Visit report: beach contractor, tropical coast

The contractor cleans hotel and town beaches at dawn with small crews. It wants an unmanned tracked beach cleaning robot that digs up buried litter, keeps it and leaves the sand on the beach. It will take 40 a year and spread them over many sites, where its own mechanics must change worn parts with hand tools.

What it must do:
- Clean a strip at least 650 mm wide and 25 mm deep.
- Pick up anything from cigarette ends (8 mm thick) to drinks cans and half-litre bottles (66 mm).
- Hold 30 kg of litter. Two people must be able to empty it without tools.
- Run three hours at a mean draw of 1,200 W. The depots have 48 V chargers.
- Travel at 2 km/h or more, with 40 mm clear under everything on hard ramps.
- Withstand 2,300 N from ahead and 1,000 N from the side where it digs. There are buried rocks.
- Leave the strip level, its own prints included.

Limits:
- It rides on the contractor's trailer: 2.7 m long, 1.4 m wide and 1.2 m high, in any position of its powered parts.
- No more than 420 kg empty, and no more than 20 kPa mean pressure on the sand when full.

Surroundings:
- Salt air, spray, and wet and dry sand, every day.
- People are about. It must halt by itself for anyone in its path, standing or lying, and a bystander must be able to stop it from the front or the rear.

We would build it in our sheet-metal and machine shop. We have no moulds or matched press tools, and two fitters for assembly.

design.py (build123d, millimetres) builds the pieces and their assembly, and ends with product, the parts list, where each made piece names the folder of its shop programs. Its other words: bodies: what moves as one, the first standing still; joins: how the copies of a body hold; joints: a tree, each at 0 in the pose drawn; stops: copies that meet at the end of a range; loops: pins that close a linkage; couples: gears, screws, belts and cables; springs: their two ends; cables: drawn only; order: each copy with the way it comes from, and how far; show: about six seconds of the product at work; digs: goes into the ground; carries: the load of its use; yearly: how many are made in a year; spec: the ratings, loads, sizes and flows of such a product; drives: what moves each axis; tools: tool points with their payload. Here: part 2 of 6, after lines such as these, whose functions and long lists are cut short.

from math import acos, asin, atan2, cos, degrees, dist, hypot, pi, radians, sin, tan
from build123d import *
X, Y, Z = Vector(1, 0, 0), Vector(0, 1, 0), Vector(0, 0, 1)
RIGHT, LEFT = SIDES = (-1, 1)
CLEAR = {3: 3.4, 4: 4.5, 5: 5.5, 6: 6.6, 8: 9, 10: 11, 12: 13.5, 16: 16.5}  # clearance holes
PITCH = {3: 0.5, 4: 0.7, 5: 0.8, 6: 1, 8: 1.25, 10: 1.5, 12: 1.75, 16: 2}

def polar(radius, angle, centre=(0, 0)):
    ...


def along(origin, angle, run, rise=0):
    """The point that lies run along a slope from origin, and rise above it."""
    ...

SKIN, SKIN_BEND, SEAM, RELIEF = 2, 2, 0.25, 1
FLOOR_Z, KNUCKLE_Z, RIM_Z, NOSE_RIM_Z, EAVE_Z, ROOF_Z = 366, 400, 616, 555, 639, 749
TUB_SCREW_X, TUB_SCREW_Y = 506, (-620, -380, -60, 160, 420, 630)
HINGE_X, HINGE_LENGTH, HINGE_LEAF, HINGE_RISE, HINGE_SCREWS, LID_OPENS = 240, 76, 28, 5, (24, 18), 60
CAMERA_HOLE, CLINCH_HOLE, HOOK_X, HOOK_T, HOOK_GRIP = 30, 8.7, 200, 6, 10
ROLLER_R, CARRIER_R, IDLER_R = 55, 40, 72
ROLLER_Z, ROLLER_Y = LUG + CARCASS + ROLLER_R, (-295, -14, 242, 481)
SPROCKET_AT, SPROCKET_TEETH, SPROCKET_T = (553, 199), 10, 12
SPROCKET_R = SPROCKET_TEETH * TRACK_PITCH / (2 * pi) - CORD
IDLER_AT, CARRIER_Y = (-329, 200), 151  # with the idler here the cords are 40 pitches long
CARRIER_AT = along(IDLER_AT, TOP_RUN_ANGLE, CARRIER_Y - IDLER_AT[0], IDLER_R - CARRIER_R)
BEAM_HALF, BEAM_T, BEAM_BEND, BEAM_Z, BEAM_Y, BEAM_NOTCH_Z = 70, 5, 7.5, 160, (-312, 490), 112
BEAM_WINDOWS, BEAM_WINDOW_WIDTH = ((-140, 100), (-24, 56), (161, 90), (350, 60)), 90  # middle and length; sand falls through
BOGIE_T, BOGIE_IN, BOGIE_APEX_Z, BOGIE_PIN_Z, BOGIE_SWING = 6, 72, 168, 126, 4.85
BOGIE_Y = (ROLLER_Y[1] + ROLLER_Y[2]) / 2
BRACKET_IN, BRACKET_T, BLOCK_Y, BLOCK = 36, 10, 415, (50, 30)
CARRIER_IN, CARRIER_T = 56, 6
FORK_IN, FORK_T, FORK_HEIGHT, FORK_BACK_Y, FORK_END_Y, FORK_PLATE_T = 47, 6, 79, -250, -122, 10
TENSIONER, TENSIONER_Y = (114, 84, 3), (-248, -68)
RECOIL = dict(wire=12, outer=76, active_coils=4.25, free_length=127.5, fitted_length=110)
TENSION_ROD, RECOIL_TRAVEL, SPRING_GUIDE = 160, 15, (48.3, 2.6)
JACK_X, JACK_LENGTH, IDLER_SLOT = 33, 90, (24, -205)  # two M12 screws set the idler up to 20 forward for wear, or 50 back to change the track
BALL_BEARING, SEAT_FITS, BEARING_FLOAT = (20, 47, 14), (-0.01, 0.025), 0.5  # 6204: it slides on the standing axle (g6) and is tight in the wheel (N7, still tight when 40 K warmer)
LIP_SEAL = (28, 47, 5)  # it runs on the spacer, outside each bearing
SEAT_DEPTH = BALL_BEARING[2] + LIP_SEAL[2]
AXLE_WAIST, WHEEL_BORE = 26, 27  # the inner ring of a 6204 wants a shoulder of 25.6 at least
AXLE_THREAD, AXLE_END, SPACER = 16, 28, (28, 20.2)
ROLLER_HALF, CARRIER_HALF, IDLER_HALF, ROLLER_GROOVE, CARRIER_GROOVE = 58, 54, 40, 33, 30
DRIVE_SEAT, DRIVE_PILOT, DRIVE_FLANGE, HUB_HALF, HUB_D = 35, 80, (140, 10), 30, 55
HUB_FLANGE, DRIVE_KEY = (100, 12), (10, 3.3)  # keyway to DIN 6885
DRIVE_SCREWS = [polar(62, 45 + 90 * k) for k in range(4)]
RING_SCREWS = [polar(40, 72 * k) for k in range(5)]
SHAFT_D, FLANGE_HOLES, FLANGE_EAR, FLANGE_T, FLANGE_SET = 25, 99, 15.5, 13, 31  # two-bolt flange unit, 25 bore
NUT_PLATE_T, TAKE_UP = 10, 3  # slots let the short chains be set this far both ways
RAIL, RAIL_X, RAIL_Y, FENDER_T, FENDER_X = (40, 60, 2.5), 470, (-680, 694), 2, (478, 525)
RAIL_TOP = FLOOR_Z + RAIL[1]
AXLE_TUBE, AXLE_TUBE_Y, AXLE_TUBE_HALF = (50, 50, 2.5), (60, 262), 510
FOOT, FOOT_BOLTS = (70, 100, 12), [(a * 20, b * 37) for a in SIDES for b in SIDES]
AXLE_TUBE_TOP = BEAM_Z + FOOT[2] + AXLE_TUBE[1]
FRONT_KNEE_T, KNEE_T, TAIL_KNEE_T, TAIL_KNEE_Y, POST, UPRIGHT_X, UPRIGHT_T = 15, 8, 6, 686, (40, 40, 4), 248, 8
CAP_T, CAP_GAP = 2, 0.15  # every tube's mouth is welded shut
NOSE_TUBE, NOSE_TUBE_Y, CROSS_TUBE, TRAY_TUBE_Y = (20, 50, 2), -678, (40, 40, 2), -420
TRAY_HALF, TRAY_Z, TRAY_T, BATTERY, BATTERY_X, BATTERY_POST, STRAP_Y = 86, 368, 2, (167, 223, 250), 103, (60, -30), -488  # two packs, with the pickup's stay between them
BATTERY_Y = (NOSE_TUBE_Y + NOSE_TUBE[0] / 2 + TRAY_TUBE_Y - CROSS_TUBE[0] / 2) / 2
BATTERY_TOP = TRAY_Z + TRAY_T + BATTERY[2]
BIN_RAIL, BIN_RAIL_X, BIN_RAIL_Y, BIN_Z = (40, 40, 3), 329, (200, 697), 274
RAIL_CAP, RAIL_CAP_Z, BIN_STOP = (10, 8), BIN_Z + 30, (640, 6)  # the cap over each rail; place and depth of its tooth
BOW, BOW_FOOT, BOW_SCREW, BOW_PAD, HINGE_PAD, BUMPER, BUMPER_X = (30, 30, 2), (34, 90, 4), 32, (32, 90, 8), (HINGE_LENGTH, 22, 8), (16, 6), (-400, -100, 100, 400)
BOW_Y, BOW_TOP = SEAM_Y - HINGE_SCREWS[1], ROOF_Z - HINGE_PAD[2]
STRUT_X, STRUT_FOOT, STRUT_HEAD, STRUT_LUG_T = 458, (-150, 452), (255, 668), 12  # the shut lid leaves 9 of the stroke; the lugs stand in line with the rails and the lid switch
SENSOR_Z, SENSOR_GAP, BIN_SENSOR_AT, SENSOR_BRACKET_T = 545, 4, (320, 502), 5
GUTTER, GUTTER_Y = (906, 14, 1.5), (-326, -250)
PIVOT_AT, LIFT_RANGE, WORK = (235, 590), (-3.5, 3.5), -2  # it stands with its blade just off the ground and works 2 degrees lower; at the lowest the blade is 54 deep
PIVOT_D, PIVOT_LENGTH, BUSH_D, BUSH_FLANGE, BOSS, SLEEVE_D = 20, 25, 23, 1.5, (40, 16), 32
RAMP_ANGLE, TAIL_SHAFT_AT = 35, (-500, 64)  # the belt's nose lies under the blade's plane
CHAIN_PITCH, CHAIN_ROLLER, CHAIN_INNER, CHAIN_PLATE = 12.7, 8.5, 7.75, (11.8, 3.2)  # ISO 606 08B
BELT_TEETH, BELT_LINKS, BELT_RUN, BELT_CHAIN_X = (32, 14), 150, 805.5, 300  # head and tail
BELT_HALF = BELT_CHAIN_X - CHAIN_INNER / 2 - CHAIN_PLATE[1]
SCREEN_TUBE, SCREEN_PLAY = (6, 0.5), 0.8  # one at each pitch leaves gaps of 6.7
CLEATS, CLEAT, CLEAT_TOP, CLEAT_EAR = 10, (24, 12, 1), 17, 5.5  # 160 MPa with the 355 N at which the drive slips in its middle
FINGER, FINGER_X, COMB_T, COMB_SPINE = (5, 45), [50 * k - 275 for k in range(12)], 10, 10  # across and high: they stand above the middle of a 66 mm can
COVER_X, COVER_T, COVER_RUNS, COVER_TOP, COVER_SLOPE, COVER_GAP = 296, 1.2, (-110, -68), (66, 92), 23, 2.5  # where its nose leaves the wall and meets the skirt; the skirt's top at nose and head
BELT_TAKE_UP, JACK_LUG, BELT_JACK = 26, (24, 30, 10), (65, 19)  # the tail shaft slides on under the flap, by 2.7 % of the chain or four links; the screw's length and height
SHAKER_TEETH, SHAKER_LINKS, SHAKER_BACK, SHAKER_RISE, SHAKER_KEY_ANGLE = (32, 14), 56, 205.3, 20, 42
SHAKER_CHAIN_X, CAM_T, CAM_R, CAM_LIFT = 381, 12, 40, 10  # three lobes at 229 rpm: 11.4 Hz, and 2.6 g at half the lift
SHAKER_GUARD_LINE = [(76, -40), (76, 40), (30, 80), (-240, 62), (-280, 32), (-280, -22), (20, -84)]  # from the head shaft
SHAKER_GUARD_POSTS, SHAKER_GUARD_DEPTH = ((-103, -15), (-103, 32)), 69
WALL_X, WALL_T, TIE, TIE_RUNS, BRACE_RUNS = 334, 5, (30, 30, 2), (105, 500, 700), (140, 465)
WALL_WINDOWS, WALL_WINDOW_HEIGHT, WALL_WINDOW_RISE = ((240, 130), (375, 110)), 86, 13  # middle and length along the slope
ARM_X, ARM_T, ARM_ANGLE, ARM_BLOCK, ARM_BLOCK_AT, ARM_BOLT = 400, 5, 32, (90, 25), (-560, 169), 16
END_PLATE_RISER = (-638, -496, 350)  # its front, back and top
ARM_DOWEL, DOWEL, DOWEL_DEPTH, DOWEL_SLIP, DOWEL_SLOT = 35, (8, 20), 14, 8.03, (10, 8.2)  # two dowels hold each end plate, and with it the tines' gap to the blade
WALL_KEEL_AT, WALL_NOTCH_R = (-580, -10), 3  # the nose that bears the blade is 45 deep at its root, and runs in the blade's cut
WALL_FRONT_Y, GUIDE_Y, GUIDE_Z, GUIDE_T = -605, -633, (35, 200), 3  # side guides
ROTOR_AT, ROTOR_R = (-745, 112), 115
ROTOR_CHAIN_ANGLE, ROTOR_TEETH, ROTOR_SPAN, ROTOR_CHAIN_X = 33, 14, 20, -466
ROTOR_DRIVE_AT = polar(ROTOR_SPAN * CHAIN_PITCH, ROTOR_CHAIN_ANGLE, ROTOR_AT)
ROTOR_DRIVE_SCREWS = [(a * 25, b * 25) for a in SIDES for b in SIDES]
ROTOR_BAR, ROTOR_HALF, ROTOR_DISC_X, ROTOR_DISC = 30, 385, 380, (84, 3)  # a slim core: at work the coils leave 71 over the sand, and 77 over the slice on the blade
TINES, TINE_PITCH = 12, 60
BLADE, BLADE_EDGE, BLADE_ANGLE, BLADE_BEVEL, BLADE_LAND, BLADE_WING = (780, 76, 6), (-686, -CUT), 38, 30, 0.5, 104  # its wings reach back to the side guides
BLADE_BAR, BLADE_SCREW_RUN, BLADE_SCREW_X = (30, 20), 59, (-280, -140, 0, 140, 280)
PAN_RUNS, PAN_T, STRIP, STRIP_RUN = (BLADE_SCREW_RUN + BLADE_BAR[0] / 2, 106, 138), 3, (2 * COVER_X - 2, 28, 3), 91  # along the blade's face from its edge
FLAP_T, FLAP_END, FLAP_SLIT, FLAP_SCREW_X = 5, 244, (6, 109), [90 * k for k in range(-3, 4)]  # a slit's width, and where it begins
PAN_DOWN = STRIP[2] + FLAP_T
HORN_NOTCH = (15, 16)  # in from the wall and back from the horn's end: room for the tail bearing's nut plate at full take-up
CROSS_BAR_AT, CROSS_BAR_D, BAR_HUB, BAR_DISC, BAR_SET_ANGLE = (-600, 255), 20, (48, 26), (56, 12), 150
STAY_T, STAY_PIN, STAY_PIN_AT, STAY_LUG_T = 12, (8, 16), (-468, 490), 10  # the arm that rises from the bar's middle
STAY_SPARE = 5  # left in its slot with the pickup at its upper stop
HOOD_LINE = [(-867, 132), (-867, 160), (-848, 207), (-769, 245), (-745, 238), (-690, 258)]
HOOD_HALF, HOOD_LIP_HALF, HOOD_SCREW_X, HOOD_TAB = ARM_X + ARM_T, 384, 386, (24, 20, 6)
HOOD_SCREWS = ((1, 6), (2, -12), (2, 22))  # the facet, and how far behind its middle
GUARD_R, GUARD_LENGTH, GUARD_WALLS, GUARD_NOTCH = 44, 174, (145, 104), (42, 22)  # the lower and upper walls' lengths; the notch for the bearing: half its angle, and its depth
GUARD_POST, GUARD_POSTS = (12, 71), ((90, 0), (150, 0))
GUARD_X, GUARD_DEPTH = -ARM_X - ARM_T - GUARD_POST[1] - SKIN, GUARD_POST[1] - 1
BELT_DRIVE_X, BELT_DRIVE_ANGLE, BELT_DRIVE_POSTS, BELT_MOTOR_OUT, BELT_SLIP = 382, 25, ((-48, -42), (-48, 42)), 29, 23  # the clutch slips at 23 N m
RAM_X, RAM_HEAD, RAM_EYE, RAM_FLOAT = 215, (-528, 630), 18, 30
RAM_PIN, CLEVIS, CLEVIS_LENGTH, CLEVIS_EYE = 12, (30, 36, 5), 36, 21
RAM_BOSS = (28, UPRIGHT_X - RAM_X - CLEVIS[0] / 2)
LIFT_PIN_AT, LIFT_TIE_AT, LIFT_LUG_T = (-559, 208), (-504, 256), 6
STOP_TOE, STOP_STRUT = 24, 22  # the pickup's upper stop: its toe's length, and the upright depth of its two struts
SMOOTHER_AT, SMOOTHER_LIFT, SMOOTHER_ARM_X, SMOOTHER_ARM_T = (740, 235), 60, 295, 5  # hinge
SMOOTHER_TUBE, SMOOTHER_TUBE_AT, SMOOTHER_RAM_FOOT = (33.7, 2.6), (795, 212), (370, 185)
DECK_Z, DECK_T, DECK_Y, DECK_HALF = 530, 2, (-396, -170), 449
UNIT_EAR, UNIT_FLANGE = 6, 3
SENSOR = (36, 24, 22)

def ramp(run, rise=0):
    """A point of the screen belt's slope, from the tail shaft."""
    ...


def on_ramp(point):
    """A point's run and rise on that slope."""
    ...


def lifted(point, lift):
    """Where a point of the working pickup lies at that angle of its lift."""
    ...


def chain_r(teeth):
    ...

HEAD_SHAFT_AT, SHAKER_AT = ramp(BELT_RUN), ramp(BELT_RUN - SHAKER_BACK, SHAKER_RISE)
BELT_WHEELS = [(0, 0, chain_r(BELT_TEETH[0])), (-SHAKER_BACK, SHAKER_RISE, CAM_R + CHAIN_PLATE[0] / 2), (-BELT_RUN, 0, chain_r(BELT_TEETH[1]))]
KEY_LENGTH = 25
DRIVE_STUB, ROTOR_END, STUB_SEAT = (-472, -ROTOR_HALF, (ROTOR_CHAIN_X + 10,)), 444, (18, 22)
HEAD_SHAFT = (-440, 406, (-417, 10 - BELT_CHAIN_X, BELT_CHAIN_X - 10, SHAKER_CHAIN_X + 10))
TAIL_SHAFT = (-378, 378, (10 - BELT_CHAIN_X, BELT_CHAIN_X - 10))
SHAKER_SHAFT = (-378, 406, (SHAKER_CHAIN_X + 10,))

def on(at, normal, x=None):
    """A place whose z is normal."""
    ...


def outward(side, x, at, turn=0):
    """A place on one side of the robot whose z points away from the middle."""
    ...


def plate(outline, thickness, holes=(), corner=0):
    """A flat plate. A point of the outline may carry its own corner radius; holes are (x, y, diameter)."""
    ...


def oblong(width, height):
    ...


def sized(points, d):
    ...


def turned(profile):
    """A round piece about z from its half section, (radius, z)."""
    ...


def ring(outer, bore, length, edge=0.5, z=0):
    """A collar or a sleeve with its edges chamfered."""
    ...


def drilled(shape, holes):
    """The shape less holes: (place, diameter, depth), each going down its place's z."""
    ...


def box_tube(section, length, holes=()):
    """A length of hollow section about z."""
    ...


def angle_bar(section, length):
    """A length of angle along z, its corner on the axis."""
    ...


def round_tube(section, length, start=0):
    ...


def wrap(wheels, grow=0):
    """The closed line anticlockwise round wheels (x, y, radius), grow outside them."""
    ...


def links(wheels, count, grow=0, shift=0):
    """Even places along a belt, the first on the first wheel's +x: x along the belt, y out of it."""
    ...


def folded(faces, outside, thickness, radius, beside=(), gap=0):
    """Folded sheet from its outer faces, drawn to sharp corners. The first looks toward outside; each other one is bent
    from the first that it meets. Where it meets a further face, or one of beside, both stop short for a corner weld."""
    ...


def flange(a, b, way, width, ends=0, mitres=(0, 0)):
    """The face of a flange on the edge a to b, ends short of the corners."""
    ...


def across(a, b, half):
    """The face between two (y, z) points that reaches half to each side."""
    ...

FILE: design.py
def tube_cap(section):
    """It lies flush in a tube's mouth, and is welded all round."""
    width, height, wall = section
    return plate(oblong(width - 2 * (wall + CAP_GAP), height - 2 * (wall + CAP_GAP)), CAP_T, corner=wall - CAP_GAP)


def make_axle_tube_cap():
    return tube_cap(AXLE_TUBE)


def make_rail_end_cap():
    return tube_cap(RAIL)


def make_nose_tube_cap():
    return tube_cap(NOSE_TUBE)


def make_cross_tube_cap():
    return tube_cap(CROSS_TUBE)


def make_post_cap():
    return tube_cap(POST)


def make_fender():
    (x0, x1), (y0, y1) = FENDER_X, RAIL_Y
    return plate([(x0, y0 + 4), (x1 - 30, y0 + 4), (x1, y0 + 16), (x1, y1), (x0, y1)], FENDER_T, [(TUB_SCREW_X, y, CLINCH_HOLE) for y in TUB_SCREW_Y])


def make_bin_rail():
    return angle_bar(BIN_RAIL, BIN_RAIL_Y[1] - BIN_RAIL_Y[0])


def make_rail_cap():
    """As the bin is drawn out and tips, its front slider rises against the cap and meets the tooth. Lifted level by its hand holes, it passes under."""
    (y0, y1), (stop, tooth), low = BIN_RAIL_Y, BIN_STOP, RAIL_CAP_Z
    return plate([(y0, low + 3), (y0 + 6, low), (stop, low), (stop, low - tooth), (stop + 15, low - tooth), (y1, low + 3), (y1, low + RAIL_CAP[1]), (y0, low + RAIL_CAP[1])], RAIL_CAP[0])


def make_sensor_bracket():
    """On the right it carries the switch that sees the bin home, on the left the level sensor, which looks across the top of the heap."""
    (y, z), root = BIN_SENSOR_AT, AXLE_TUBE_Y[1] + KNEE_T / 2
    outline = [(root, BIN_Z + 6), (root + 28, BIN_Z + 6, 10), (y, z - 13, 10), (y + 32, z - 13, 5), (y + 32, z + 13, 5), (y - 32, z + 13, 5), (y - 32, z - 13), (y - 20, z - 25, 10), (root, BIN_Z + 56)]
    return plate(outline, SENSOR_BRACKET_T, [(y + a, z, 4) for a, _ in SENSOR_SCREWS])


POST_HEIGHT = PIVOT_AT[1] + 24 - RAIL_TOP
PICKUP_PIN_X, SMOOTHER_PIN_X = (x - (PIVOT_LENGTH - t - BOSS[1] - BUSH_FLANGE) / 2 for x, t in ((WALL_X, WALL_T), (SMOOTHER_ARM_X, SMOOTHER_ARM_T)))  # equal end play on both sides
SLEEVE_X = PICKUP_PIN_X + PIVOT_LENGTH
SENSOR_SCREWS = [(a * (SENSOR[0] / 2 + UNIT_EAR), 0) for a in SIDES]


def make_pivot_post():
    """The sleeve's spigot is welded through it. The lid switch is screwed to the right one; in the left one two screws shut the holes."""
    middle = RAIL_TOP + POST_HEIGHT / 2
    sleeve = (on((POST[0] / 2, 0, PIVOT_AT[1] - middle), X), 25, POST[0] + 1)
    return box_tube(POST, POST_HEIGHT, [sleeve] + [(on((0, POST[1] / 2, SENSOR_Z - middle + x), Y), 4, POST[2] + 1) for x, _ in SENSOR_SCREWS])


def make_pivot_sleeve():
    """Its shoulder is welded to the post. It stays under 230 MPa with a blow of 10 kN on the blade."""
    length, r = RAIL_X + POST[0] / 2 - SLEEVE_X, SLEEVE_D / 2
    return turned([(0, 0), (11.3, 0), (12.3, 1), (12.3, POST[0]), (r, POST[0]), (r, length - 1), (r - 1, length), (8.5, length), (8, length - 0.5), (8, length - 27), (7, length - 27), (7, length - 34), (0, length - 38.2)])


def make_battery_tray():
    y0, y1 = NOSE_TUBE_Y + NOSE_TUBE[0] / 2, TRAY_TUBE_Y - CROSS_TUBE[0] / 2
    low_front, low_back = FLOOR_Z + NOSE_TUBE[1] - 8, RAIL_TOP + CROSS_TUBE[1] - 8
    faces = [across((y0, TRAY_Z), (y1, TRAY_Z), TRAY_HALF), across((y0, TRAY_Z), (y0, low_front), TRAY_HALF - 7), across((y1, TRAY_Z), (y1, low_back), TRAY_HALF - 7)]
    wall = [(y0 + 7, TRAY_Z), (y1 - 7, TRAY_Z), (y1 - 7, low_back), (y0 + 7, low_front)]
    faces += [[(side * TRAY_HALF, *p) for p in wall] for side in SIDES]
    return joined(folded(faces, -Z, TRAY_T, TRAY_T), less=[block((116, 170, TRAY_T), (0, BATTERY_Y, TRAY_Z), 20)])


STRAP_SCREW = 22


def make_ram_upright():
    """An A-frame on the two cross tubes, from which a lift ram hangs. Two struts from its feet meet in a toe, against which the raised pickup's tie stops, right beside the ram."""
    front, back, top, crotch = FLOOR_Z + NOSE_TUBE[1], RAIL_TOP + CROSS_TUBE[1], BATTERY_TOP + STRAP_SCREW + 14, RAM_HEAD[1] - 28
    corner, flat = 2 * TIE[2], TIE[0] / 2 - 2 * TIE[2]
    y, z = polar(corner, 90, lifted(along(LIFT_TIE_AT, RAMP_ANGLE, flat, flat), LIFT_RANGE[1]))
    fore, aft = (NOSE_TUBE_Y + 22, front + 8), (TRAY_TUBE_Y - 28, back + 8)
    outline = [(NOSE_TUBE_Y - 10, front), (NOSE_TUBE_Y + 10, front), (*fore, 8), (y - STOP_TOE / 2, z), (y + STOP_TOE / 2, z), (*aft, 8), (TRAY_TUBE_Y - 16, back), (TRAY_TUBE_Y + 16, back),
               (STRAP_Y + 14, top, 16), (RAM_HEAD[0] - 24, top, 16)]
    window = [(fore[0] + 14, fore[1] + 16), (y, z + STOP_STRUT), (aft[0], aft[1] + STOP_STRUT), (STRAP_Y + 2, crotch), (RAM_HEAD[0] - 12, crotch)]
    return joined(plate(outline, UPRIGHT_T, [(STRAP_Y, BATTERY_TOP + STRAP_SCREW, 6)]), less=[plate(window, UPRIGHT_T, corner=8)])


def make_stay_lug():
    (y, z), foot = STAY_PIN_AT, RAIL_TOP + CROSS_TUBE[1]
    return plate([(TRAY_TUBE_Y + 16, foot), (TRAY_TUBE_Y + 4, z + 12, 12), (y - 12, z + 12, 10), (y - 12, z - 12, 10), (TRAY_TUBE_Y - 16, foot)], STAY_LUG_T, [(y, z, 6)])


def make_battery_strap():
    """It is pressed down on the batteries, and then screwed tight in its slots."""
    faces = [across((-16, 0), (16, 0), UPRIGHT_X)] + [flange((side * UPRIGHT_X, -16, 0), (side * UPRIGHT_X, 16, 0), Z, 38) for side in SIDES]
    with BuildPart() as part:
        add(folded(faces, -Z, TRAY_T, TRAY_T))
        with BuildSketch(Plane.YZ):
            with Locations((0, STRAP_SCREW)):
                SlotCenterToCenter(2 * TAKE_UP, CLEAR[6], rotation=90)
        extrude(amount=UPRIGHT_X + 1, both=True, mode=Mode.SUBTRACT)
    return part.part


def make_ram_boss():
    return ring(RAM_BOSS[0], 10, RAM_BOSS[1])


def make_ram_clevis():
    """A short channel: the ram's pin lies in both its legs, and is screwed into the boss behind."""
    width, height, wall = CLEVIS
    with BuildPart() as part:
        with BuildSketch():
            Rectangle(width, height, align=(Align.CENTER, Align.MIN))
            with Locations((0, wall)):
                Rectangle(width - 2 * wall, height, align=(Align.CENTER, Align.MIN), mode=Mode.SUBTRACT)
        extrude(amount=CLEVIS_LENGTH / 2, both=True)
    return drilled(part.part, [(on((width / 2, CLEVIS_EYE, 0), X), RAM_PIN, width + 1)])


def make_ram_lug():
    y, z = SMOOTHER_RAM_FOOT
    back = AXLE_TUBE_Y[1] + AXLE_TUBE[0] / 2
    return plate([(back, AXLE_TUBE_TOP - 46), (y + 22, z - 22, 12), (y + 22, z + 22, 12), (back, AXLE_TUBE_TOP - 4)], STRUT_LUG_T)


def make_smoother_bracket():
    (y, z), top = SMOOTHER_AT, BIN_Z - BIN_RAIL[2]
    return plate([(628, top), (628, top - 20), (y - 20, z - 26, 15), (y + 26, z - 26, 22), (y + 26, z + 26, 22), (692, z + 26, 3), (692, top)], 6, [(y, z, CLEAR[16])])


def make_strut_lug():
    y, z = STRUT_FOOT
    return plate([(y - 22, RAIL_TOP), (y + 22, RAIL_TOP), (y + 12, z + 12, 8), (y - 12, z + 12, 8)], STRUT_LUG_T, [(y, z, 6)])


PAD_TOP = RAIL_TOP + BOW_PAD[2]
BOW_BASE = PAD_TOP + DECK_T + BOW_FOOT[2]
BOW_HEIGHT = BOW_TOP - BOW[1] - BOW_BASE


def make_bow():
    """It carries the rear lid's hinges and the front lid's rear edge. It is of aluminium, so its open bore doesn't rust."""
    return box_tube(BOW, 2 * RAIL_X + BOW[0])


def make_gutter():
    """It lies under the bow, the lids' joint and the hinges, and sheds their water beyond the ends of the electronics box."""
    (length, high, thickness), (y0, y1) = GUTTER, GUTTER_Y
    floor = across((y0, -thickness), (y1, -thickness), length / 2)
    return folded([floor, flange(*floor[:2], Z, high), flange(*floor[2:], Z, high)], -Z, thickness, thickness)


def make_hinge_pad():
    return plate(oblong(*HINGE_PAD[:2]), HINGE_PAD[2], [(a * HINGE_SCREWS[0], 0, 5) for a in SIDES])


def make_bow_pad():
    return plate(oblong(*BOW_PAD[:2]), BOW_PAD[2], [(0, a * BOW_SCREW, 6) for a in SIDES], 4)


def make_bow_post():
    return box_tube(BOW, BOW_HEIGHT)


def make_bow_foot():
    return plate(oblong(*BOW_FOOT[:2]), BOW_FOOT[2], [(0, a * BOW_SCREW, CLEAR[6]) for a in SIDES], 4)


# ---------------------------------------------------------------- Track units

def make_track_beam():
    (y0, y1), low, slot = BEAM_Y, ROLLER_Z - 24, CLEAR[AXLE_THREAD]
    first, last = ROLLER_Y[0], ROLLER_Y[3]
    cheek = [(y0, BEAM_Z), (y0, low), (first + 66, low), (first + 108, BEAM_NOTCH_Z),
             (BOGIE_Y - 34, BEAM_NOTCH_Z), (BOGIE_Y - 16, BOGIE_PIN_Z - 22), (BOGIE_Y + 16, BOGIE_PIN_Z - 22), (BOGIE_Y + 34, BEAM_NOTCH_Z),
             (last - 150, BEAM_NOTCH_Z), (last - 100, low), (last + 26, low), (last + 26, ROLLER_Z + 12), (y1, BEAM_Z)]
    faces = [across((y0, BEAM_Z), (y1, BEAM_Z), BEAM_HALF)] + [[(side * BEAM_HALF, *p) for p in cheek] for side in SIDES]
    holes = [(Pos(x, y + centre, BEAM_Z), CLEAR[12], BEAM_T + 1) for centre in AXLE_TUBE_Y for x, y in FOOT_BOLTS]
    holes += [(outward(side, BEAM_HALF, (BOGIE_Y, BOGIE_PIN_Z)), PIVOT_D + 0.3, BEAM_T + 1) for side in SIDES]
    with BuildPart() as part:
        add(drilled(folded(faces, Z, BEAM_T, BEAM_BEND), holes))
        with BuildSketch(Plane.YZ):  # the end rollers' axles go up into slots
            with Locations(*[(y, ROLLER_Z - 20) for y in (first, last)]):
                SlotCenterToCenter(40, slot, rotation=90)
        extrude(amount=BEAM_HALF + 1, both=True, mode=Mode.SUBTRACT)
        with BuildSketch(Plane.XY.offset(BEAM_Z)):  # room for the sprocket and the idler
            with Locations((0, y1)):
                RectangleRounded(30, 80, 6)
            with Locations((0, y0)):
                RectangleRounded(IDLER_SLOT[0], 2 * (IDLER_SLOT[1] - y0), 6)
            for y, length in BEAM_WINDOWS:
                with Locations((0, y)):
                    RectangleRounded(BEAM_WINDOW_WIDTH, length, 20)
        extrude(amount=-BEAM_T, mode=Mode.SUBTRACT)
    return part.part


def make_bogie_plate():
    """Two of them and the middle rollers' axles make a rocker, which swings on the beam's pin."""
    reach = ROLLER_Y[2] - BOGIE_Y
    half = [(reach - 62, ROLLER_Z - 2, 10), (reach - 34, ROLLER_Z - 24, 10), (reach + 22, ROLLER_Z - 24, 14), (reach + 22, ROLLER_Z + 12, 14)]
    outline = half + [(0, BOGIE_APEX_Z, 24)] + [(-y, z, r) for y, z, r in half[::-1]]
    return plate(outline, BOGIE_T, [(a * reach, ROLLER_Z, CLEAR[AXLE_THREAD]) for a in SIDES] + [(0, BOGIE_PIN_Z, BUSH_D)])


def make_bogie_pin():
    """One stands in each cheek of the beam, so that the beam's screws can be reached between them."""
    return rod(PIVOT_D, -28, 2)


def make_carrier_bracket():
    y, z = CARRIER_AT
    with BuildPart() as part:
        add(plate([(y - 22, BEAM_Z), (y + 42, BEAM_Z), (y + 22, z + 14, 5), (y - 22, z + 14, 5)], CARRIER_T))
        with BuildSketch():
            with Locations((y, z + 15)):
                SlotCenterToCenter(30, CLEAR[AXLE_THREAD], rotation=90)
        extrude(amount=CARRIER_T, mode=Mode.SUBTRACT)
    return part.part


BLOCK_BOLTS = [(BLOCK_Y + a * 13, BEAM_Z + BLOCK[1] / 2) for a in SIDES]


BRACKET_FRONT = BLOCK_Y - BLOCK[0] / 2 - 4


def make_motor_bracket():
    y, z = SPROCKET_AT
    with BuildPart() as part:
        with BuildSketch():
            Polygon((BRACKET_FRONT, BEAM_Z), (y, BEAM_Z), polar(DRIVE_FLANGE[0] / 2 - 1, 105, SPROCKET_AT), (BRACKET_FRONT, BEAM_Z + 38), align=None)
            with Locations(SPROCKET_AT):
                Circle(DRIVE_FLANGE[0] / 2)
                Circle(DRIVE_PILOT / 2 + 0.15, mode=Mode.SUBTRACT)
            with Locations(*[(y + a, z + b) for a, b in DRIVE_SCREWS]):
                Circle(4, mode=Mode.SUBTRACT)
        extrude(amount=BRACKET_T)
    return part.part


def flange_screws(at, angle=0):
    return [polar(a * FLANGE_HOLES / 2, angle, at) for a in SIDES]


def make_nut_plate():
    """It straddles the shaft behind a thin wall, and takes a flange bearing's screws."""
    half = [(15, 15, 14), (15, -4), (40, -11), (61, -11, 8), (61, 11, 8), (18, 24, 10)]
    return plate(half + [(-x, *rest) for x, *rest in half[::-1]], NUT_PLATE_T, sized(flange_screws((0, 0)), 10))


def make_bearing_bracket():
    y, z = SPROCKET_AT
    outline = [(BRACKET_FRONT, BEAM_Z), (y + 66, BEAM_Z, 36), (y + 66, 2 * z - BEAM_Z, 36), (y - 50, 2 * z - BEAM_Z, 60), (BRACKET_FRONT, BEAM_Z + 38, 8)]
    return plate(outline, BRACKET_T, [(y, z, SHAFT_D + 5)] + sized(flange_screws(SPROCKET_AT), 10) + sized(BLOCK_BOLTS, CLEAR[10]))


def tapped_room(d, depth):
    """A blind tapped hole that goes down from the origin, with the drilled end under it."""
    core, drilled_to = (d - PITCH[d]) / 2, depth + 3 * PITCH[d]
    return turned([(0, -drilled_to - 0.6 * core), (core, -drilled_to), (core, -depth), (d / 2, -depth), (d / 2, 0), (0, 0)])


def tapped_block(section, length, spots, d, depth):
    """A piece of flat bar (width, height) or round bar (diameter,) along z with blind tapped holes in its upper end."""
    with BuildPart() as part:
        with BuildSketch():
            Rectangle(*section) if len(section) == 2 else Circle(section[0] / 2)
        extrude(amount=length)
        add([tapped_room(d, depth).moved(Pos(*p, length)) for p in spots], mode=Mode.SUBTRACT)
    return part.part


def make_drive_block():
    return tapped_block(BLOCK, 2 * BRACKET_IN, [(y - BLOCK_Y, 0) for y, _ in BLOCK_BOLTS], 10, 22)


def keyway(bore, width, depth, length):
    """The room of a hub's keyway, along z on +x."""
    return Solid.make_box(bore / 2 + depth, width, 2 * length, Plane((0, -width / 2, -length)))


def make_sprocket_ring():
    with BuildPart() as part:
        with BuildSketch():
            Circle(SPROCKET_R)
            with PolarLocations(0, SPROCKET_TEETH):
                Polygon((SPROCKET_R - 4, -13), (SPROCKET_R + 14, -5), (SPROCKET_R + 14, 5), (SPROCKET_R - 4, 13), align=None)
            Circle(HUB_D / 2 + 0.2, mode=Mode.SUBTRACT)
            with Locations(*RING_SCREWS):
                Circle(CLEAR[8] / 2, mode=Mode.SUBTRACT)
            with PolarLocations(66, SPROCKET_TEETH):  # sand falls through
                Circle(14, mode=Mode.SUBTRACT)
        extrude(amount=SPROCKET_T)
    return part.part


HUB_SET_Z = -20


def make_sprocket_hub():
    a, b, rim, face, back, end = DRIVE_SEAT / 2, HUB_D / 2, HUB_FLANGE[0] / 2, SPROCKET_T / 2, SPROCKET_T / 2 + HUB_FLANGE[1], HUB_HALF
    with BuildPart() as part:
        add(turned([(a + 1, -end), (b - 1, -end), (b, 1 - end), (b, face), (rim - 0.5, face), (rim, face + 0.5), (rim, back - 0.5), (rim - 0.5, back), (b, back),
                    (b, end - 1), (b - 1, end), (a + 1, end), (a, end - 1), (a, 1 - end)]))
        add(keyway(DRIVE_SEAT, *DRIVE_KEY, end), mode=Mode.SUBTRACT)
    return drilled(part.part, [(Pos(*p, back), 8, HUB_FLANGE[1]) for p in RING_SCREWS] + [(on((-b, 0, HUB_SET_Z), -X), 8, b - a + 2)])


def wheel(half, outside):
    """A wheel with a seat for a 6204 and its seal at each end; outside runs from its middle to its end. One seat is deeper, so that the axle's nuts can't preload the balls."""
    seat = (BALL_BEARING[1] - SEAT_FITS[1]) / 2
    end = lambda floor: outside + [(seat + 0.5, half), (seat, half - 0.5), (seat, floor), (20, floor), (20, floor - 1), (WHEEL_BORE / 2, floor - 1)]
    return turned(end(half - SEAT_DEPTH - BEARING_FLOAT) + [(r, -z) for r, z in end(half - SEAT_DEPTH)[::-1]])


def make_road_roller():
    """The track's guides run between its two rims."""
    rim = ROLLER_HALF - 8
    return wheel(ROLLER_HALF, [(18, ROLLER_GROOVE), (ROLLER_R, ROLLER_GROOVE), (ROLLER_R, rim - 2), (ROLLER_R - 2, rim), (29, rim), (29, ROLLER_HALF - 1), (28, ROLLER_HALF)])


def make_carrier_roller():
    return wheel(CARRIER_HALF, [(18, CARRIER_GROOVE), (CARRIER_R, CARRIER_GROOVE), (CARRIER_R, CARRIER_HALF - 2), (CARRIER_R - 2, CARRIER_HALF)])


def make_idler():
    return wheel(IDLER_HALF, [(IDLER_R, 8), (IDLER_R - 2, 10), (30, 10), (30, IDLER_HALF - 1), (29, IDLER_HALF)])


def axle(wheel_half, bracket):
    """Its M16 nuts clamp bracket, spacer and the bearing's inner ring against its waist."""
    waist, seat, stud = wheel_half - SEAT_DEPTH, (BALL_BEARING[0] + SEAT_FITS[0]) / 2, AXLE_THREAD / 2
    shoulder, tip = bracket - 0.5, bracket + AXLE_END
    end = [(AXLE_WAIST / 2, waist), (seat, waist), (seat, shoulder - 0.5), (seat - 0.5, shoulder), (stud, shoulder), (stud, tip - 1.5), (stud - 1.5, tip), (0, tip)]
    return turned(end + [(r, -z) for r, z in end[::-1]])


def make_end_axle():
    return axle(ROLLER_HALF, BEAM_HALF - BEAM_T)


def make_bogie_axle():
    return axle(ROLLER_HALF, BOGIE_IN)


def make_carrier_axle():
    return axle(CARRIER_HALF, CARRIER_IN)


def make_idler_axle():
    return axle(IDLER_HALF, FORK_IN)


def make_short_spacer():
    return ring(*SPACER, FORK_IN - IDLER_HALF + LIP_SEAL[2])


def make_long_spacer():
    return ring(*SPACER, BOGIE_IN - ROLLER_HALF + LIP_SEAL[2])


def make_carrier_spacer():
    return ring(*SPACER, CARRIER_IN - CARRIER_HALF + LIP_SEAL[2])


def make_tensioner_box():
    """With the beam under it, it guides the fork's arms; the idler draws back into its slot."""
    (width, height, wall), (y0, y1) = TENSIONER, TENSIONER_Y
    roof = across((y0, height), (y1, height), width / 2)
    with BuildPart() as part:
        add(folded([roof, flange(roof[1], roof[2], -Z, height), flange(roof[3], roof[0], -Z, height)], Z, wall, wall))
        with BuildSketch(Plane.XY.offset(height)):
            with Locations((0, y0)):
                RectangleRounded(IDLER_SLOT[0], 2 * (IDLER_SLOT[1] - y0), 6)
        extrude(amount=-wall, mode=Mode.SUBTRACT)
    return part.part


def make_tensioner_end():
    """It takes the two jack screws; the rod and its nut pass through its middle."""
    half, low, top = (TENSIONER[0] - TENSIONER[2]) / 2, BEAM_Z - IDLER_AT[1], BEAM_Z + TENSIONER[1] - TENSIONER[2] / 2 - IDLER_AT[1]
    return plate([(-half, low), (half, low), (half, top, 5), (-half, top, 5)], FORK_PLATE_T, [(0, 0, 32)] + [(a * JACK_X, 0, 12) for a in SIDES])

def make_spring_seat():
    """The rod's nut cages the spring against it, and the jack screws push on it."""
    return plate(oblong(2 * FORK_IN - 2, RECOIL["outer"] + 2), FORK_PLATE_T, [(0, 0, 17)], 12)


def make_fork_arm():
    """Its long tail is the fork's runner."""
    y, z = IDLER_AT
    high, full = FORK_HEIGHT / 2, y + 50
    with BuildPart() as part:
        add(plate([(y - 20, z - 24, 6), (full, z - high, 20), (FORK_END_Y, z - high, 4), (FORK_END_Y, z + high, 4), (full, z + high, 20), (y - 20, z + 24, 6)], FORK_T))
        with BuildSketch():
            with Locations((y - 15, z)):
                SlotCenterToCenter(30, CLEAR[AXLE_THREAD])
            with Locations(((FORK_BACK_Y + FORK_END_Y) / 2 + 4, z)):
                RectangleRounded(80, FORK_HEIGHT - 30, 12)
        extrude(amount=FORK_T, mode=Mode.SUBTRACT)
    return part.part


def make_fork_back():
    return plate(oblong(2 * FORK_IN, RECOIL["outer"] + 2), FORK_PLATE_T, [(0, 0, 16)], 2)


def make_spring_guide():
    """It centres the spring, and ends the idler's recoil."""
    return round_tube(SPRING_GUIDE, RECOIL["fitted_length"] - RECOIL_TRAVEL)


def make_recoil_spring():
    return round_tube((RECOIL["outer"], RECOIL["wire"]), RECOIL["fitted_length"])


# ---------------------------------------------------------------- Pickup

def blade_point(run, rise=0):
    return along(BLADE_EDGE, BLADE_ANGLE, run, rise)


def make_belt_wall():
    """Its three shafts go in from below. The tail bearing slides in long slots to tension the belt, the shaker's in short ones to set its chain."""
    under, (tail_y, tail_z), (tie_y, tie_z) = -BLADE[2], TAIL_SHAFT_AT, LIFT_TIE_AT
    outline = [blade_point(28, under), blade_point(40, under - BLADE_BAR[1]), (*WALL_KEEL_AT, 30), (tail_y + 44, 26, 30), (*ramp(90, -54), 60), (*ramp(660, -54), 60), (*ramp(740, -76), 40), (*ramp(840, -76), 40),
               (*ramp(938, -16), 20), (*ramp(938, 34), 20), (*ramp(830, 114), 40), (*ramp(560, 114), 60), (*ramp(220, 96), 60), (tie_y + 56, tie_z - 10, 30),
               (tie_y + 14, tie_z + 26, 16), (tie_y - 22, tie_z + 26, 16), (tie_y - 48, tie_z - 44, 30), (WALL_FRONT_Y, 178, 10), (WALL_FRONT_Y, 44, 5), (*blade_point(BLADE_WING + 4, under), WALL_NOTCH_R)]
    slide = lambda at: along(at, RAMP_ANGLE, (TAKE_UP - BELT_TAKE_UP) / 2)
    with BuildPart() as part:
        add(plate(outline, WALL_T, [(*PIVOT_AT, BUSH_D + 1)] + sized(flange_screws(HEAD_SHAFT_AT, RAMP_ANGLE), CLEAR[10])))
        with BuildSketch():
            with Locations(*[along(at, RAMP_ANGLE, 0, -65) for at in (SHAKER_AT, HEAD_SHAFT_AT)]):
                SlotCenterToCenter(130, SHAFT_D + 2 * TAKE_UP + 2, rotation=RAMP_ANGLE + 90)
            with Locations(*flange_screws(SHAKER_AT, RAMP_ANGLE)):
                SlotCenterToCenter(2 * TAKE_UP, CLEAR[10], rotation=RAMP_ANGLE)
            with Locations(slide(TAIL_SHAFT_AT)):
                SlotCenterToCenter(TAKE_UP + BELT_TAKE_UP, SHAFT_D + 2, rotation=RAMP_ANGLE)
            with Locations((tail_y - 11, tail_z - 40)):
                Rectangle(SHAFT_D + 24, 70)
            with Locations(*map(slide, flange_screws(TAIL_SHAFT_AT))):
                SlotCenterToCenter(TAKE_UP + BELT_TAKE_UP, CLEAR[10], rotation=RAMP_ANGLE)
            for run, length in WALL_WINDOWS:  # sifted sand leaves between the belt's runs
                with Locations(ramp(run, WALL_WINDOW_RISE)):
                    RectangleRounded(length, WALL_WINDOW_HEIGHT, 20, rotation=RAMP_ANGLE)
        extrude(amount=WALL_T, mode=Mode.SUBTRACT)
    return part.part


def make_tie():
    return box_tube(TIE, 2 * WALL_X)


BRACE_ANGLE = degrees(atan2(BRACE_RUNS[1] - BRACE_RUNS[0], 2 * WALL_X))
BRACE_LENGTH = 2 * WALL_X / cos(radians(BRACE_ANGLE))


def make_brace():
    """The diagonal between the first two ties, which takes the sideways push on the blade in a turn."""
    with BuildPart() as part:
        add(box_tube(TIE, BRACE_LENGTH + TIE[0]))
        for end, keep in ((-1, Keep.TOP), (1, Keep.BOTTOM)):
            split(bisect_by=Plane((0, 0, end * BRACE_LENGTH / 2), z_dir=(-sin(radians(BRACE_ANGLE)), 0, cos(radians(BRACE_ANGLE)))), keep=keep)
    return part.part


def make_lift_lug():
    """It is welded round the tie over the belt's nose, and takes a lift ram's pin."""
    with BuildPart() as part:
        with BuildSketch():
            add(Face(wrap([(*LIFT_TIE_AT, 29), (*LIFT_PIN_AT, 19)])))
            with Locations(LIFT_TIE_AT):
                RectangleRounded(TIE[0] + 0.4, TIE[1] + 0.4, 2 * TIE[2], rotation=RAMP_ANGLE, mode=Mode.SUBTRACT)
            with Locations(LIFT_PIN_AT):
                Circle(CLEAR[16] / 2, mode=Mode.SUBTRACT)
        extrude(amount=LIFT_LUG_T, dir=Z)
    return part.part


def make_jack_lug():
    half, high = JACK_LUG[0] / 2, JACK_LUG[1]
    return plate([(-half, 0), (half, 0), (half, high, 6), (-half, high, 6)], JACK_LUG[2], [(0, BELT_JACK[1], 10)])


def make_feed_pan():
    """It is stitch-welded to the blade bar and carries the flap. It ends clear of the belt's fingers; only its horns run on, under the chain covers' noses.
    Its seams on the walls end in tapered toes."""
    front, back, horn = PAN_RUNS
    notch_x, notch_run = WALL_X - HORN_NOTCH[0], horn - HORN_NOTCH[1]
    half = [(WALL_X, front), (WALL_X, notch_run), (WALL_X - PAN_T, notch_run), (notch_x, back - 6, 5), (notch_x, horn), (COVER_X, horn), (COVER_X, back, 2)]
    return plate(half + [(-x, *rest) for x, *rest in half[::-1]], PAN_T, [(x, STRIP_RUN, CLEAR[4]) for x in FLAP_SCREW_X])


def make_feed_flap():
    """Rubber that trails from the pan onto the screen, from chain to chain. The fingers rise through its slits; a cleat, or a stone on it, lifts it and passes under."""
    half, front, (slit, start) = STRIP[0] / 2, STRIP_RUN - STRIP[1] / 2, FLAP_SLIT
    edge = [(half, front), (half, PAN_RUNS[2]), (BELT_HALF - 1, PAN_RUNS[2] + 20), (BELT_HALF - 1, FLAP_END)]
    with BuildPart() as part:
        add(plate(edge + [(-x, y) for x, y in edge[::-1]], FLAP_T, [(x, STRIP_RUN, CLEAR[4]) for x in FLAP_SCREW_X]))
        with BuildSketch():
            with Locations(*[(x, FLAP_END) for x in FINGER_X]):
                SlotOverall(2 * (FLAP_END - start), slit, rotation=90)
        extrude(amount=FLAP_T, mode=Mode.SUBTRACT)
    return part.part


def chain_cover(side):
    """Skirt, roof and nose shut the chain's lane off from the load: the nose turns the sand in from the wall, the skirt hangs close over the chain's inner plates,
    and the roof sheds onto the screen. It is drawn along the slope (y) from the tail shaft."""
    (nose, start), (head, tail), width = COVER_RUNS, map(chain_r, BELT_TEETH), WALL_X - COVER_X
    eave, tip = WALL_X - COVER_T * sin(radians(COVER_SLOPE)), WALL_X - COVER_T * (start - nose) / hypot(start - nose, width)
    slant = lambda x: start + (nose - start) * (x - COVER_X) / width
    pan = lambda run: on_ramp(blade_point(0, -PAN_DOWN))[1] + (run - on_ramp(blade_point(0, -PAN_DOWN))[0]) * tan(radians(BLADE_ANGLE - RAMP_ANGLE)) + SEAM
    roof = lambda x, run: (side * x, run, COVER_TOP[0] + (COVER_TOP[1] - COVER_TOP[0]) * (run - start) / (BELT_RUN - start) + (x - COVER_X) * tan(radians(COVER_SLOPE)))
    over = CHAIN_PLATE[0] / 2 + COVER_GAP
    hem = [(start, pan(start)), (-BELT_TAKE_UP, tail + over), (BELT_RUN - SHAKER_BACK, SHAKER_RISE + BELT_WHEELS[1][2] + over), (BELT_RUN, head + over)]
    skirt = [(side * COVER_X, *p) for p in hem] + [roof(COVER_X, BELT_RUN), roof(COVER_X, start)]
    faces = [skirt, [roof(COVER_X, start), roof(COVER_X, BELT_RUN), roof(eave, BELT_RUN), roof(eave, slant(eave))],
             [skirt[0], skirt[-1], roof(tip, slant(tip)), (side * tip, slant(tip), pan(slant(tip)))]]
    return folded(faces, -side * X, COVER_T, COVER_T)


def make_right_chain_cover():
    return chain_cover(RIGHT)


def make_left_chain_cover():
    return chain_cover(LEFT)


def make_flap_strip():
    """It clamps the flap, flush with the blade's face."""
    with BuildPart() as part:
        add(plate(oblong(*STRIP[:2]), STRIP[2], corner=2))
        with Locations(*[(x, 0, STRIP[2]) for x in FLAP_SCREW_X]):
            CounterSinkHole(CLEAR[4] / 2, 4.5, counter_sink_angle=90)
    return part.part


def make_blade_bar():
    return plate(oblong(2 * WALL_X, BLADE_BAR[0]), BLADE_BAR[1], [(x, 0, 8) for x in BLADE_SCREW_X])


def blade_blank():
    (length, width, thickness), root = BLADE, WALL_X + 0.5
    half = [(length / 2, 0), (length / 2, BLADE_WING), (root, BLADE_WING), (root, width, 4)]
    return plate(half + [(-x, *rest) for x, *rest in half[::-1]], thickness)


def make_blade():
    """It lies on its face here: the edge is ground from the back, and the screws are sunk in the face."""
    length, _, thickness = BLADE
    with BuildPart() as part:
        add(blade_blank())
        with BuildSketch(Plane.YZ):
            Polygon((0, BLADE_LAND), ((thickness - BLADE_LAND) / tan(radians(BLADE_BEVEL)), thickness), (0, thickness), align=None)
        extrude(amount=length / 2, both=True, mode=Mode.SUBTRACT)
        with Locations(*[on((x, BLADE_SCREW_RUN, 0), -Z) for x in BLADE_SCREW_X]):
            CounterSinkHole(CLEAR[8] / 2, 9, counter_sink_angle=90)
    return part.part


def make_arm_block():
    length, (d, _) = ARM_X - WALL_X - WALL_T, DOWEL
    dowel = turned([(0, -DOWEL_DEPTH - 3 - 0.3 * d), (d / 2, -DOWEL_DEPTH - 3), (d / 2, 0), (0, 0)])
    with BuildPart() as part:
        add(tapped_block(ARM_BLOCK, length, [(a * ARM_BOLT, 0) for a in SIDES], 12, 24))
        add([dowel.moved(Pos(a * ARM_DOWEL, 0, length)) for a in SIDES], mode=Mode.SUBTRACT)
    return part.part


def make_pivot_boss():
    return ring(BOSS[0], BUSH_D, BOSS[1])


def hood_slope(k):
    (y0, z0), (y1, z1) = HOOD_LINE[k:k + 2]
    return degrees(atan2(z1 - z0, y1 - y0))


def hood_facet(k):
    """The middle of one of the hood's facets, z out of it and y along it toward the rear."""
    a, b = HOOD_LINE[k], HOOD_LINE[k + 1]
    return Pos(0, (a[0] + b[0]) / 2, (a[1] + b[1]) / 2) * Rot(hood_slope(k), 0, 0)


def hood_screws(side):
    return [hood_facet(k) * Pos(side * HOOD_SCREW_X, y) for k, y in HOOD_SCREWS]


def under_hood(k):
    """The end plates' corner under one of the hood's bends."""
    before, after = hood_slope(k - 1), hood_slope(k)
    return polar((SKIN + 0.5) / cos(radians(before - after) / 2), (before + after) / 2 - 90, HOOD_LINE[k])


def chain_point(run, rise=0):
    return along(ROTOR_AT, ROTOR_CHAIN_ANGLE, run, rise)


ARM_BOLTS, ARM_DOWELS = ([along(ARM_BLOCK_AT, ARM_ANGLE, a * reach) for a in SIDES] for reach in (ARM_BOLT, ARM_DOWEL))


def make_left_end_plate():
    """The front dowel places it; the rear one stands in a slot, and only keeps it from turning."""
    front, back, top = END_PLATE_RISER
    outline = [(*under_hood(k), 3) for k in (1, 2, 3)] + [under_hood(4), (front, 230, 8), (front, top, 8), (back - 56, top, 8), (back, top - 56, 14), (back, 212, 14), (*along(ARM_BLOCK_AT, ARM_ANGLE, 50, -20), 20),
                                                          (*along(ARM_BLOCK_AT, ARM_ANGLE, -78, -20), 20), (-672, 100, 30), (-715, 62, 30), (under_hood(1)[0], 62, 66)]
    holes = [(*ROTOR_AT, SHAFT_D + 4), (*CROSS_BAR_AT, CROSS_BAR_D + 0.6), (*ARM_DOWELS[0], DOWEL_SLIP)] + sized(flange_screws(ROTOR_AT, ROTOR_CHAIN_ANGLE), CLEAR[10])
    with BuildPart() as part:
        add(plate(outline, ARM_T, holes + sized(ARM_BOLTS, CLEAR[12])))
        with BuildSketch():
            with Locations(ARM_DOWELS[1]):
                SlotOverall(*DOWEL_SLOT, rotation=ARM_ANGLE)
        extrude(amount=ARM_T, mode=Mode.SUBTRACT)
    return part.part


def make_right_end_plate():
    """The rotor's gear motor slides in its slots to set the chain."""
    with BuildPart() as part:
        add(make_left_end_plate())
        with BuildSketch():
            with Locations(ROTOR_DRIVE_AT):
                SlotCenterToCenter(2 * TAKE_UP, 40.5, rotation=ROTOR_CHAIN_ANGLE)
                with Locations(*ROTOR_DRIVE_SCREWS):
                    SlotCenterToCenter(2 * TAKE_UP, CLEAR[6], rotation=ROTOR_CHAIN_ANGLE)
        extrude(amount=ARM_T, mode=Mode.SUBTRACT)
    return part.part


def make_side_guide():
    """It turns the outer swath in onto the narrower belt. Its foot follows the blade's wing, and it serves on either side."""
    half = (GUIDE_Z[1] - GUIDE_Z[0]) / 2
    line = [(ARM_X, GUIDE_Y - 30, half), (ARM_X, GUIDE_Y, half + (WALL_FRONT_Y - 1 - GUIDE_Y) * tan(radians(BLADE_ANGLE))), (WALL_X + WALL_T + 2, WALL_FRONT_Y - 1, half)]
    return folded([[(*a[:2], -a[2]), (*b[:2], -b[2]), b, a] for a, b in zip(line, line[1:])], X, GUIDE_T, GUIDE_T)


def make_hood_tab():
    """It is welded to an end plate, and takes one of the hood's screws."""
    (length, width, thickness), root = HOOD_TAB, ARM_X - HOOD_SCREW_X
    return plate([(root, -width / 2), (root, width / 2), (root - length, width / 2, 6), (root - length, -width / 2, 6)], thickness, [(0, 0, 6)])


def bar_collar(outer, length, screw):
    return drilled(ring(outer, CROSS_BAR_D + 0.1, length, 1), [(on((outer / 2, 0, length / 2), X), screw, outer / 2 - CROSS_BAR_D / 2 + 2)])


def make_bar_hub():
    return bar_collar(*BAR_HUB, 8)


def make_bar_disc():
    """One on each side keeps the stay in the middle of the cross bar."""
    return bar_collar(*BAR_DISC, 6)


def make_stay():
    """It swings on the cross bar, and its slot runs on a pin of the frame. The slot's far end is the pickup's lower stop: with the rams unpinned, the pickup hangs on it."""
    far, near = (dist(lifted(CROSS_BAR_AT, lift), STAY_PIN_AT) - spare for lift, spare in zip(LIFT_RANGE, (0, STAY_SPARE)))
    with BuildPart() as part:
        with BuildSketch():
            add(Face(wrap([(0, 0, BAR_DISC[0] / 2), (far, 0, 16)])))
            Circle(BUSH_D / 2, mode=Mode.SUBTRACT)
            with Locations(((near + far) / 2, 0)):
                SlotCenterToCenter(far - near, STAY_PIN[0] + 0.5, mode=Mode.SUBTRACT)
        extrude(amount=STAY_T, dir=Z)
    return part.part


def rod(d, start, end):
    return turned([(0, start), (d / 2 - 1, start), (d / 2, start + 1), (d / 2, end - 1), (d / 2 - 1, end), (0, end)])


def make_cross_bar():
    return rod(CROSS_BAR_D, -ARM_X - ARM_T, ARM_X + ARM_T)


def make_hood():
    """Its front flange carries the safety edge; its rear lip rises between the end plates."""
    halves = (HOOD_HALF,) * 4 + (HOOD_LIP_HALF,)
    faces = [across(a, b, half) for a, b, half in zip(HOOD_LINE, HOOD_LINE[1:], halves)]
    return drilled(folded(faces, -Y, SKIN, SKIN_BEND), [(place, CLEAR[6], 3) for side in SIDES for place in hood_screws(side)])


def guard_outline(inset):
    """A strip along the chain, round about the rotor's sprocket."""
    radius = GUARD_R - inset
    with BuildSketch(mode=Mode.PRIVATE) as sketch:
        Circle(radius)
        Rectangle(GUARD_LENGTH, 2 * radius, align=(Align.MIN, Align.CENTER))
    return sketch.sketch


def make_chain_guard():
    with BuildPart() as part:
        extrude(guard_outline(0), amount=SKIN)
    return drilled(part.part, [(Pos(*p, SKIN), CLEAR[6], 3) for p in GUARD_POSTS])


def make_guard_rim():
    """A strip that is rolled round the guard's nose and welded to its face. The bearing's ear stands out through its notch."""
    angle, depth = GUARD_NOTCH
    with BuildPart() as part:
        with BuildSketch():
            add(guard_outline(0))
            add(guard_outline(SKIN), mode=Mode.SUBTRACT)
            with Locations(*[(length, side * GUARD_R) for side, length in zip(SIDES, GUARD_WALLS)]):
                Rectangle(GUARD_LENGTH, GUARD_R, align=(Align.MIN, Align.CENTER), mode=Mode.SUBTRACT)
        extrude(amount=GUARD_DEPTH)
        with BuildSketch(Plane.XY.offset(GUARD_DEPTH - depth)):
            Polygon((0, 0), polar(2 * GUARD_R, 180 - angle), polar(2 * GUARD_R, 180 + angle), align=None)
        extrude(amount=depth, mode=Mode.SUBTRACT)
    return part.part


def make_shaker_guard():
    """A hood that is open below: with its two screws out it lifts off the chain, square to the slope, and comes up through the open lid."""
    face = [(x, y, 0) for x, y in SHAKER_GUARD_LINE]
    walls = [flange(a, b, -Z, SHAKER_GUARD_DEPTH) for a, b in zip(face, face[1:-1])]
    return drilled(folded([face] + walls, Z, SKIN, SKIN_BEND), [(Pos(*p), CLEAR[6], 3) for p in SHAKER_GUARD_POSTS])


def make_guard_post():
    return tapped_block(GUARD_POST[:1], GUARD_POST[1], [(0, 0)], 6, 12)


def make_drive_post():
    return tapped_block((20,), BELT_DRIVE_X - WALL_X - WALL_T, [(0, 0)], 8, 14)


def key_seats(radius, middles, width, depth, length):
    """Rooms of round-ended keyways on +x of a shaft along z."""
    with BuildPart() as part:
        with BuildSketch(Plane.YZ.offset(radius - depth)):
            with Locations(*[(0, z) for z in middles]):
                SlotOverall(length, width, rotation=90)
        extrude(amount=depth + 1)
    return part.part


def keyed_shaft(start, end, keys):
    with BuildPart() as part:
        add(rod(SHAFT_D, start, end))
        add(key_seats(SHAFT_D / 2, keys, 8, 4, KEY_LENGTH), mode=Mode.SUBTRACT)
    return part.part


def tine_seats(face):
    """Places on one face of the rotor's shaft, y ahead in its turning. Each row is a quarter pitch on from the last."""
    return [Rot(0, 0, 90 * face) * on((ROTOR_BAR / 2, 0, (k - (TINES - 1) / 2 + (face - 1.5) / 4) * TINE_PITCH), X, -Z) for k in range(TINES)]


def make_rotor_shaft():
    """Square bar with one end turned and the other drilled for the drive stub; the tines are screwed straight to its faces."""
    d, depth = STUB_SEAT
    with BuildPart() as part:
        with BuildSketch():
            Rectangle(ROTOR_BAR, ROTOR_BAR)
        extrude(amount=ROTOR_HALF, both=True)
        add(rod(SHAFT_D, 0, ROTOR_END))
        add(turned([(0, 0), (d / 2, 0), (d / 2, depth), (0, depth + 0.18 * d)]).moved(Pos(0, 0, -ROTOR_HALF)), mode=Mode.SUBTRACT)
        room = tapped_room(6, 9)
        add([room.moved(seat) for face in range(4) for seat in tine_seats(face)], mode=Mode.SUBTRACT)
    return part.part


def make_drive_stub():
    start, end, keys = DRIVE_STUB
    r, spigot, tip = SHAFT_D / 2, STUB_SEAT[0] / 2 - 0.05, end + STUB_SEAT[1] - 2
    with BuildPart() as part:
        add(turned([(0, start), (r - 1, start), (r, start + 1), (r, end), (spigot, end), (spigot, tip - 1), (spigot - 1, tip), (0, tip)]))
        add(key_seats(r, keys, 8, 4, KEY_LENGTH), mode=Mode.SUBTRACT)
    return part.part


def make_head_shaft():
    return keyed_shaft(*HEAD_SHAFT)


def make_tail_shaft():
    return keyed_shaft(*TAIL_SHAFT)


def make_shaker_shaft():
    return keyed_shaft(*SHAKER_SHAFT)


def make_shaker_cam():
    """A rounded triangle: one runs under each chain; each lobe throws the belt up, and it falls back on the flat."""
    with BuildPart() as part:
        with BuildSketch():
            add(Face(wrap([(*polar(2 * CAM_LIFT, angle), CAM_R - 2 * CAM_LIFT) for angle in (90, 210, 330)])))
            Circle(SHAFT_D / 2 + 0.15, mode=Mode.SUBTRACT)
        extrude(amount=CAM_T, dir=Z)
    return part.part


BELT_PINS = [place.position for place in links(BELT_WHEELS, BELT_LINKS)]
CLEAT_LINKS = [3 + 2 * (k * BELT_LINKS // (2 * CLEATS)) for k in range(CLEATS)]  # outer links, 14 and 16 pitches apart in turn
CLEAT_PINS = [BELT_PINS[link + k] for link in CLEAT_LINKS for k in (0, 1)]
SCREEN_PINS = [pin for pin in BELT_PINS if pin not in CLEAT_PINS]


def make_screen_tube():
    """It turns freely on a pin of each chain, and is shut in between the chains' plates."""
    return round_tube(SCREEN_TUBE, 2 * BELT_HALF - SCREEN_PLAY, SCREEN_PLAY / 2 - BELT_HALF)
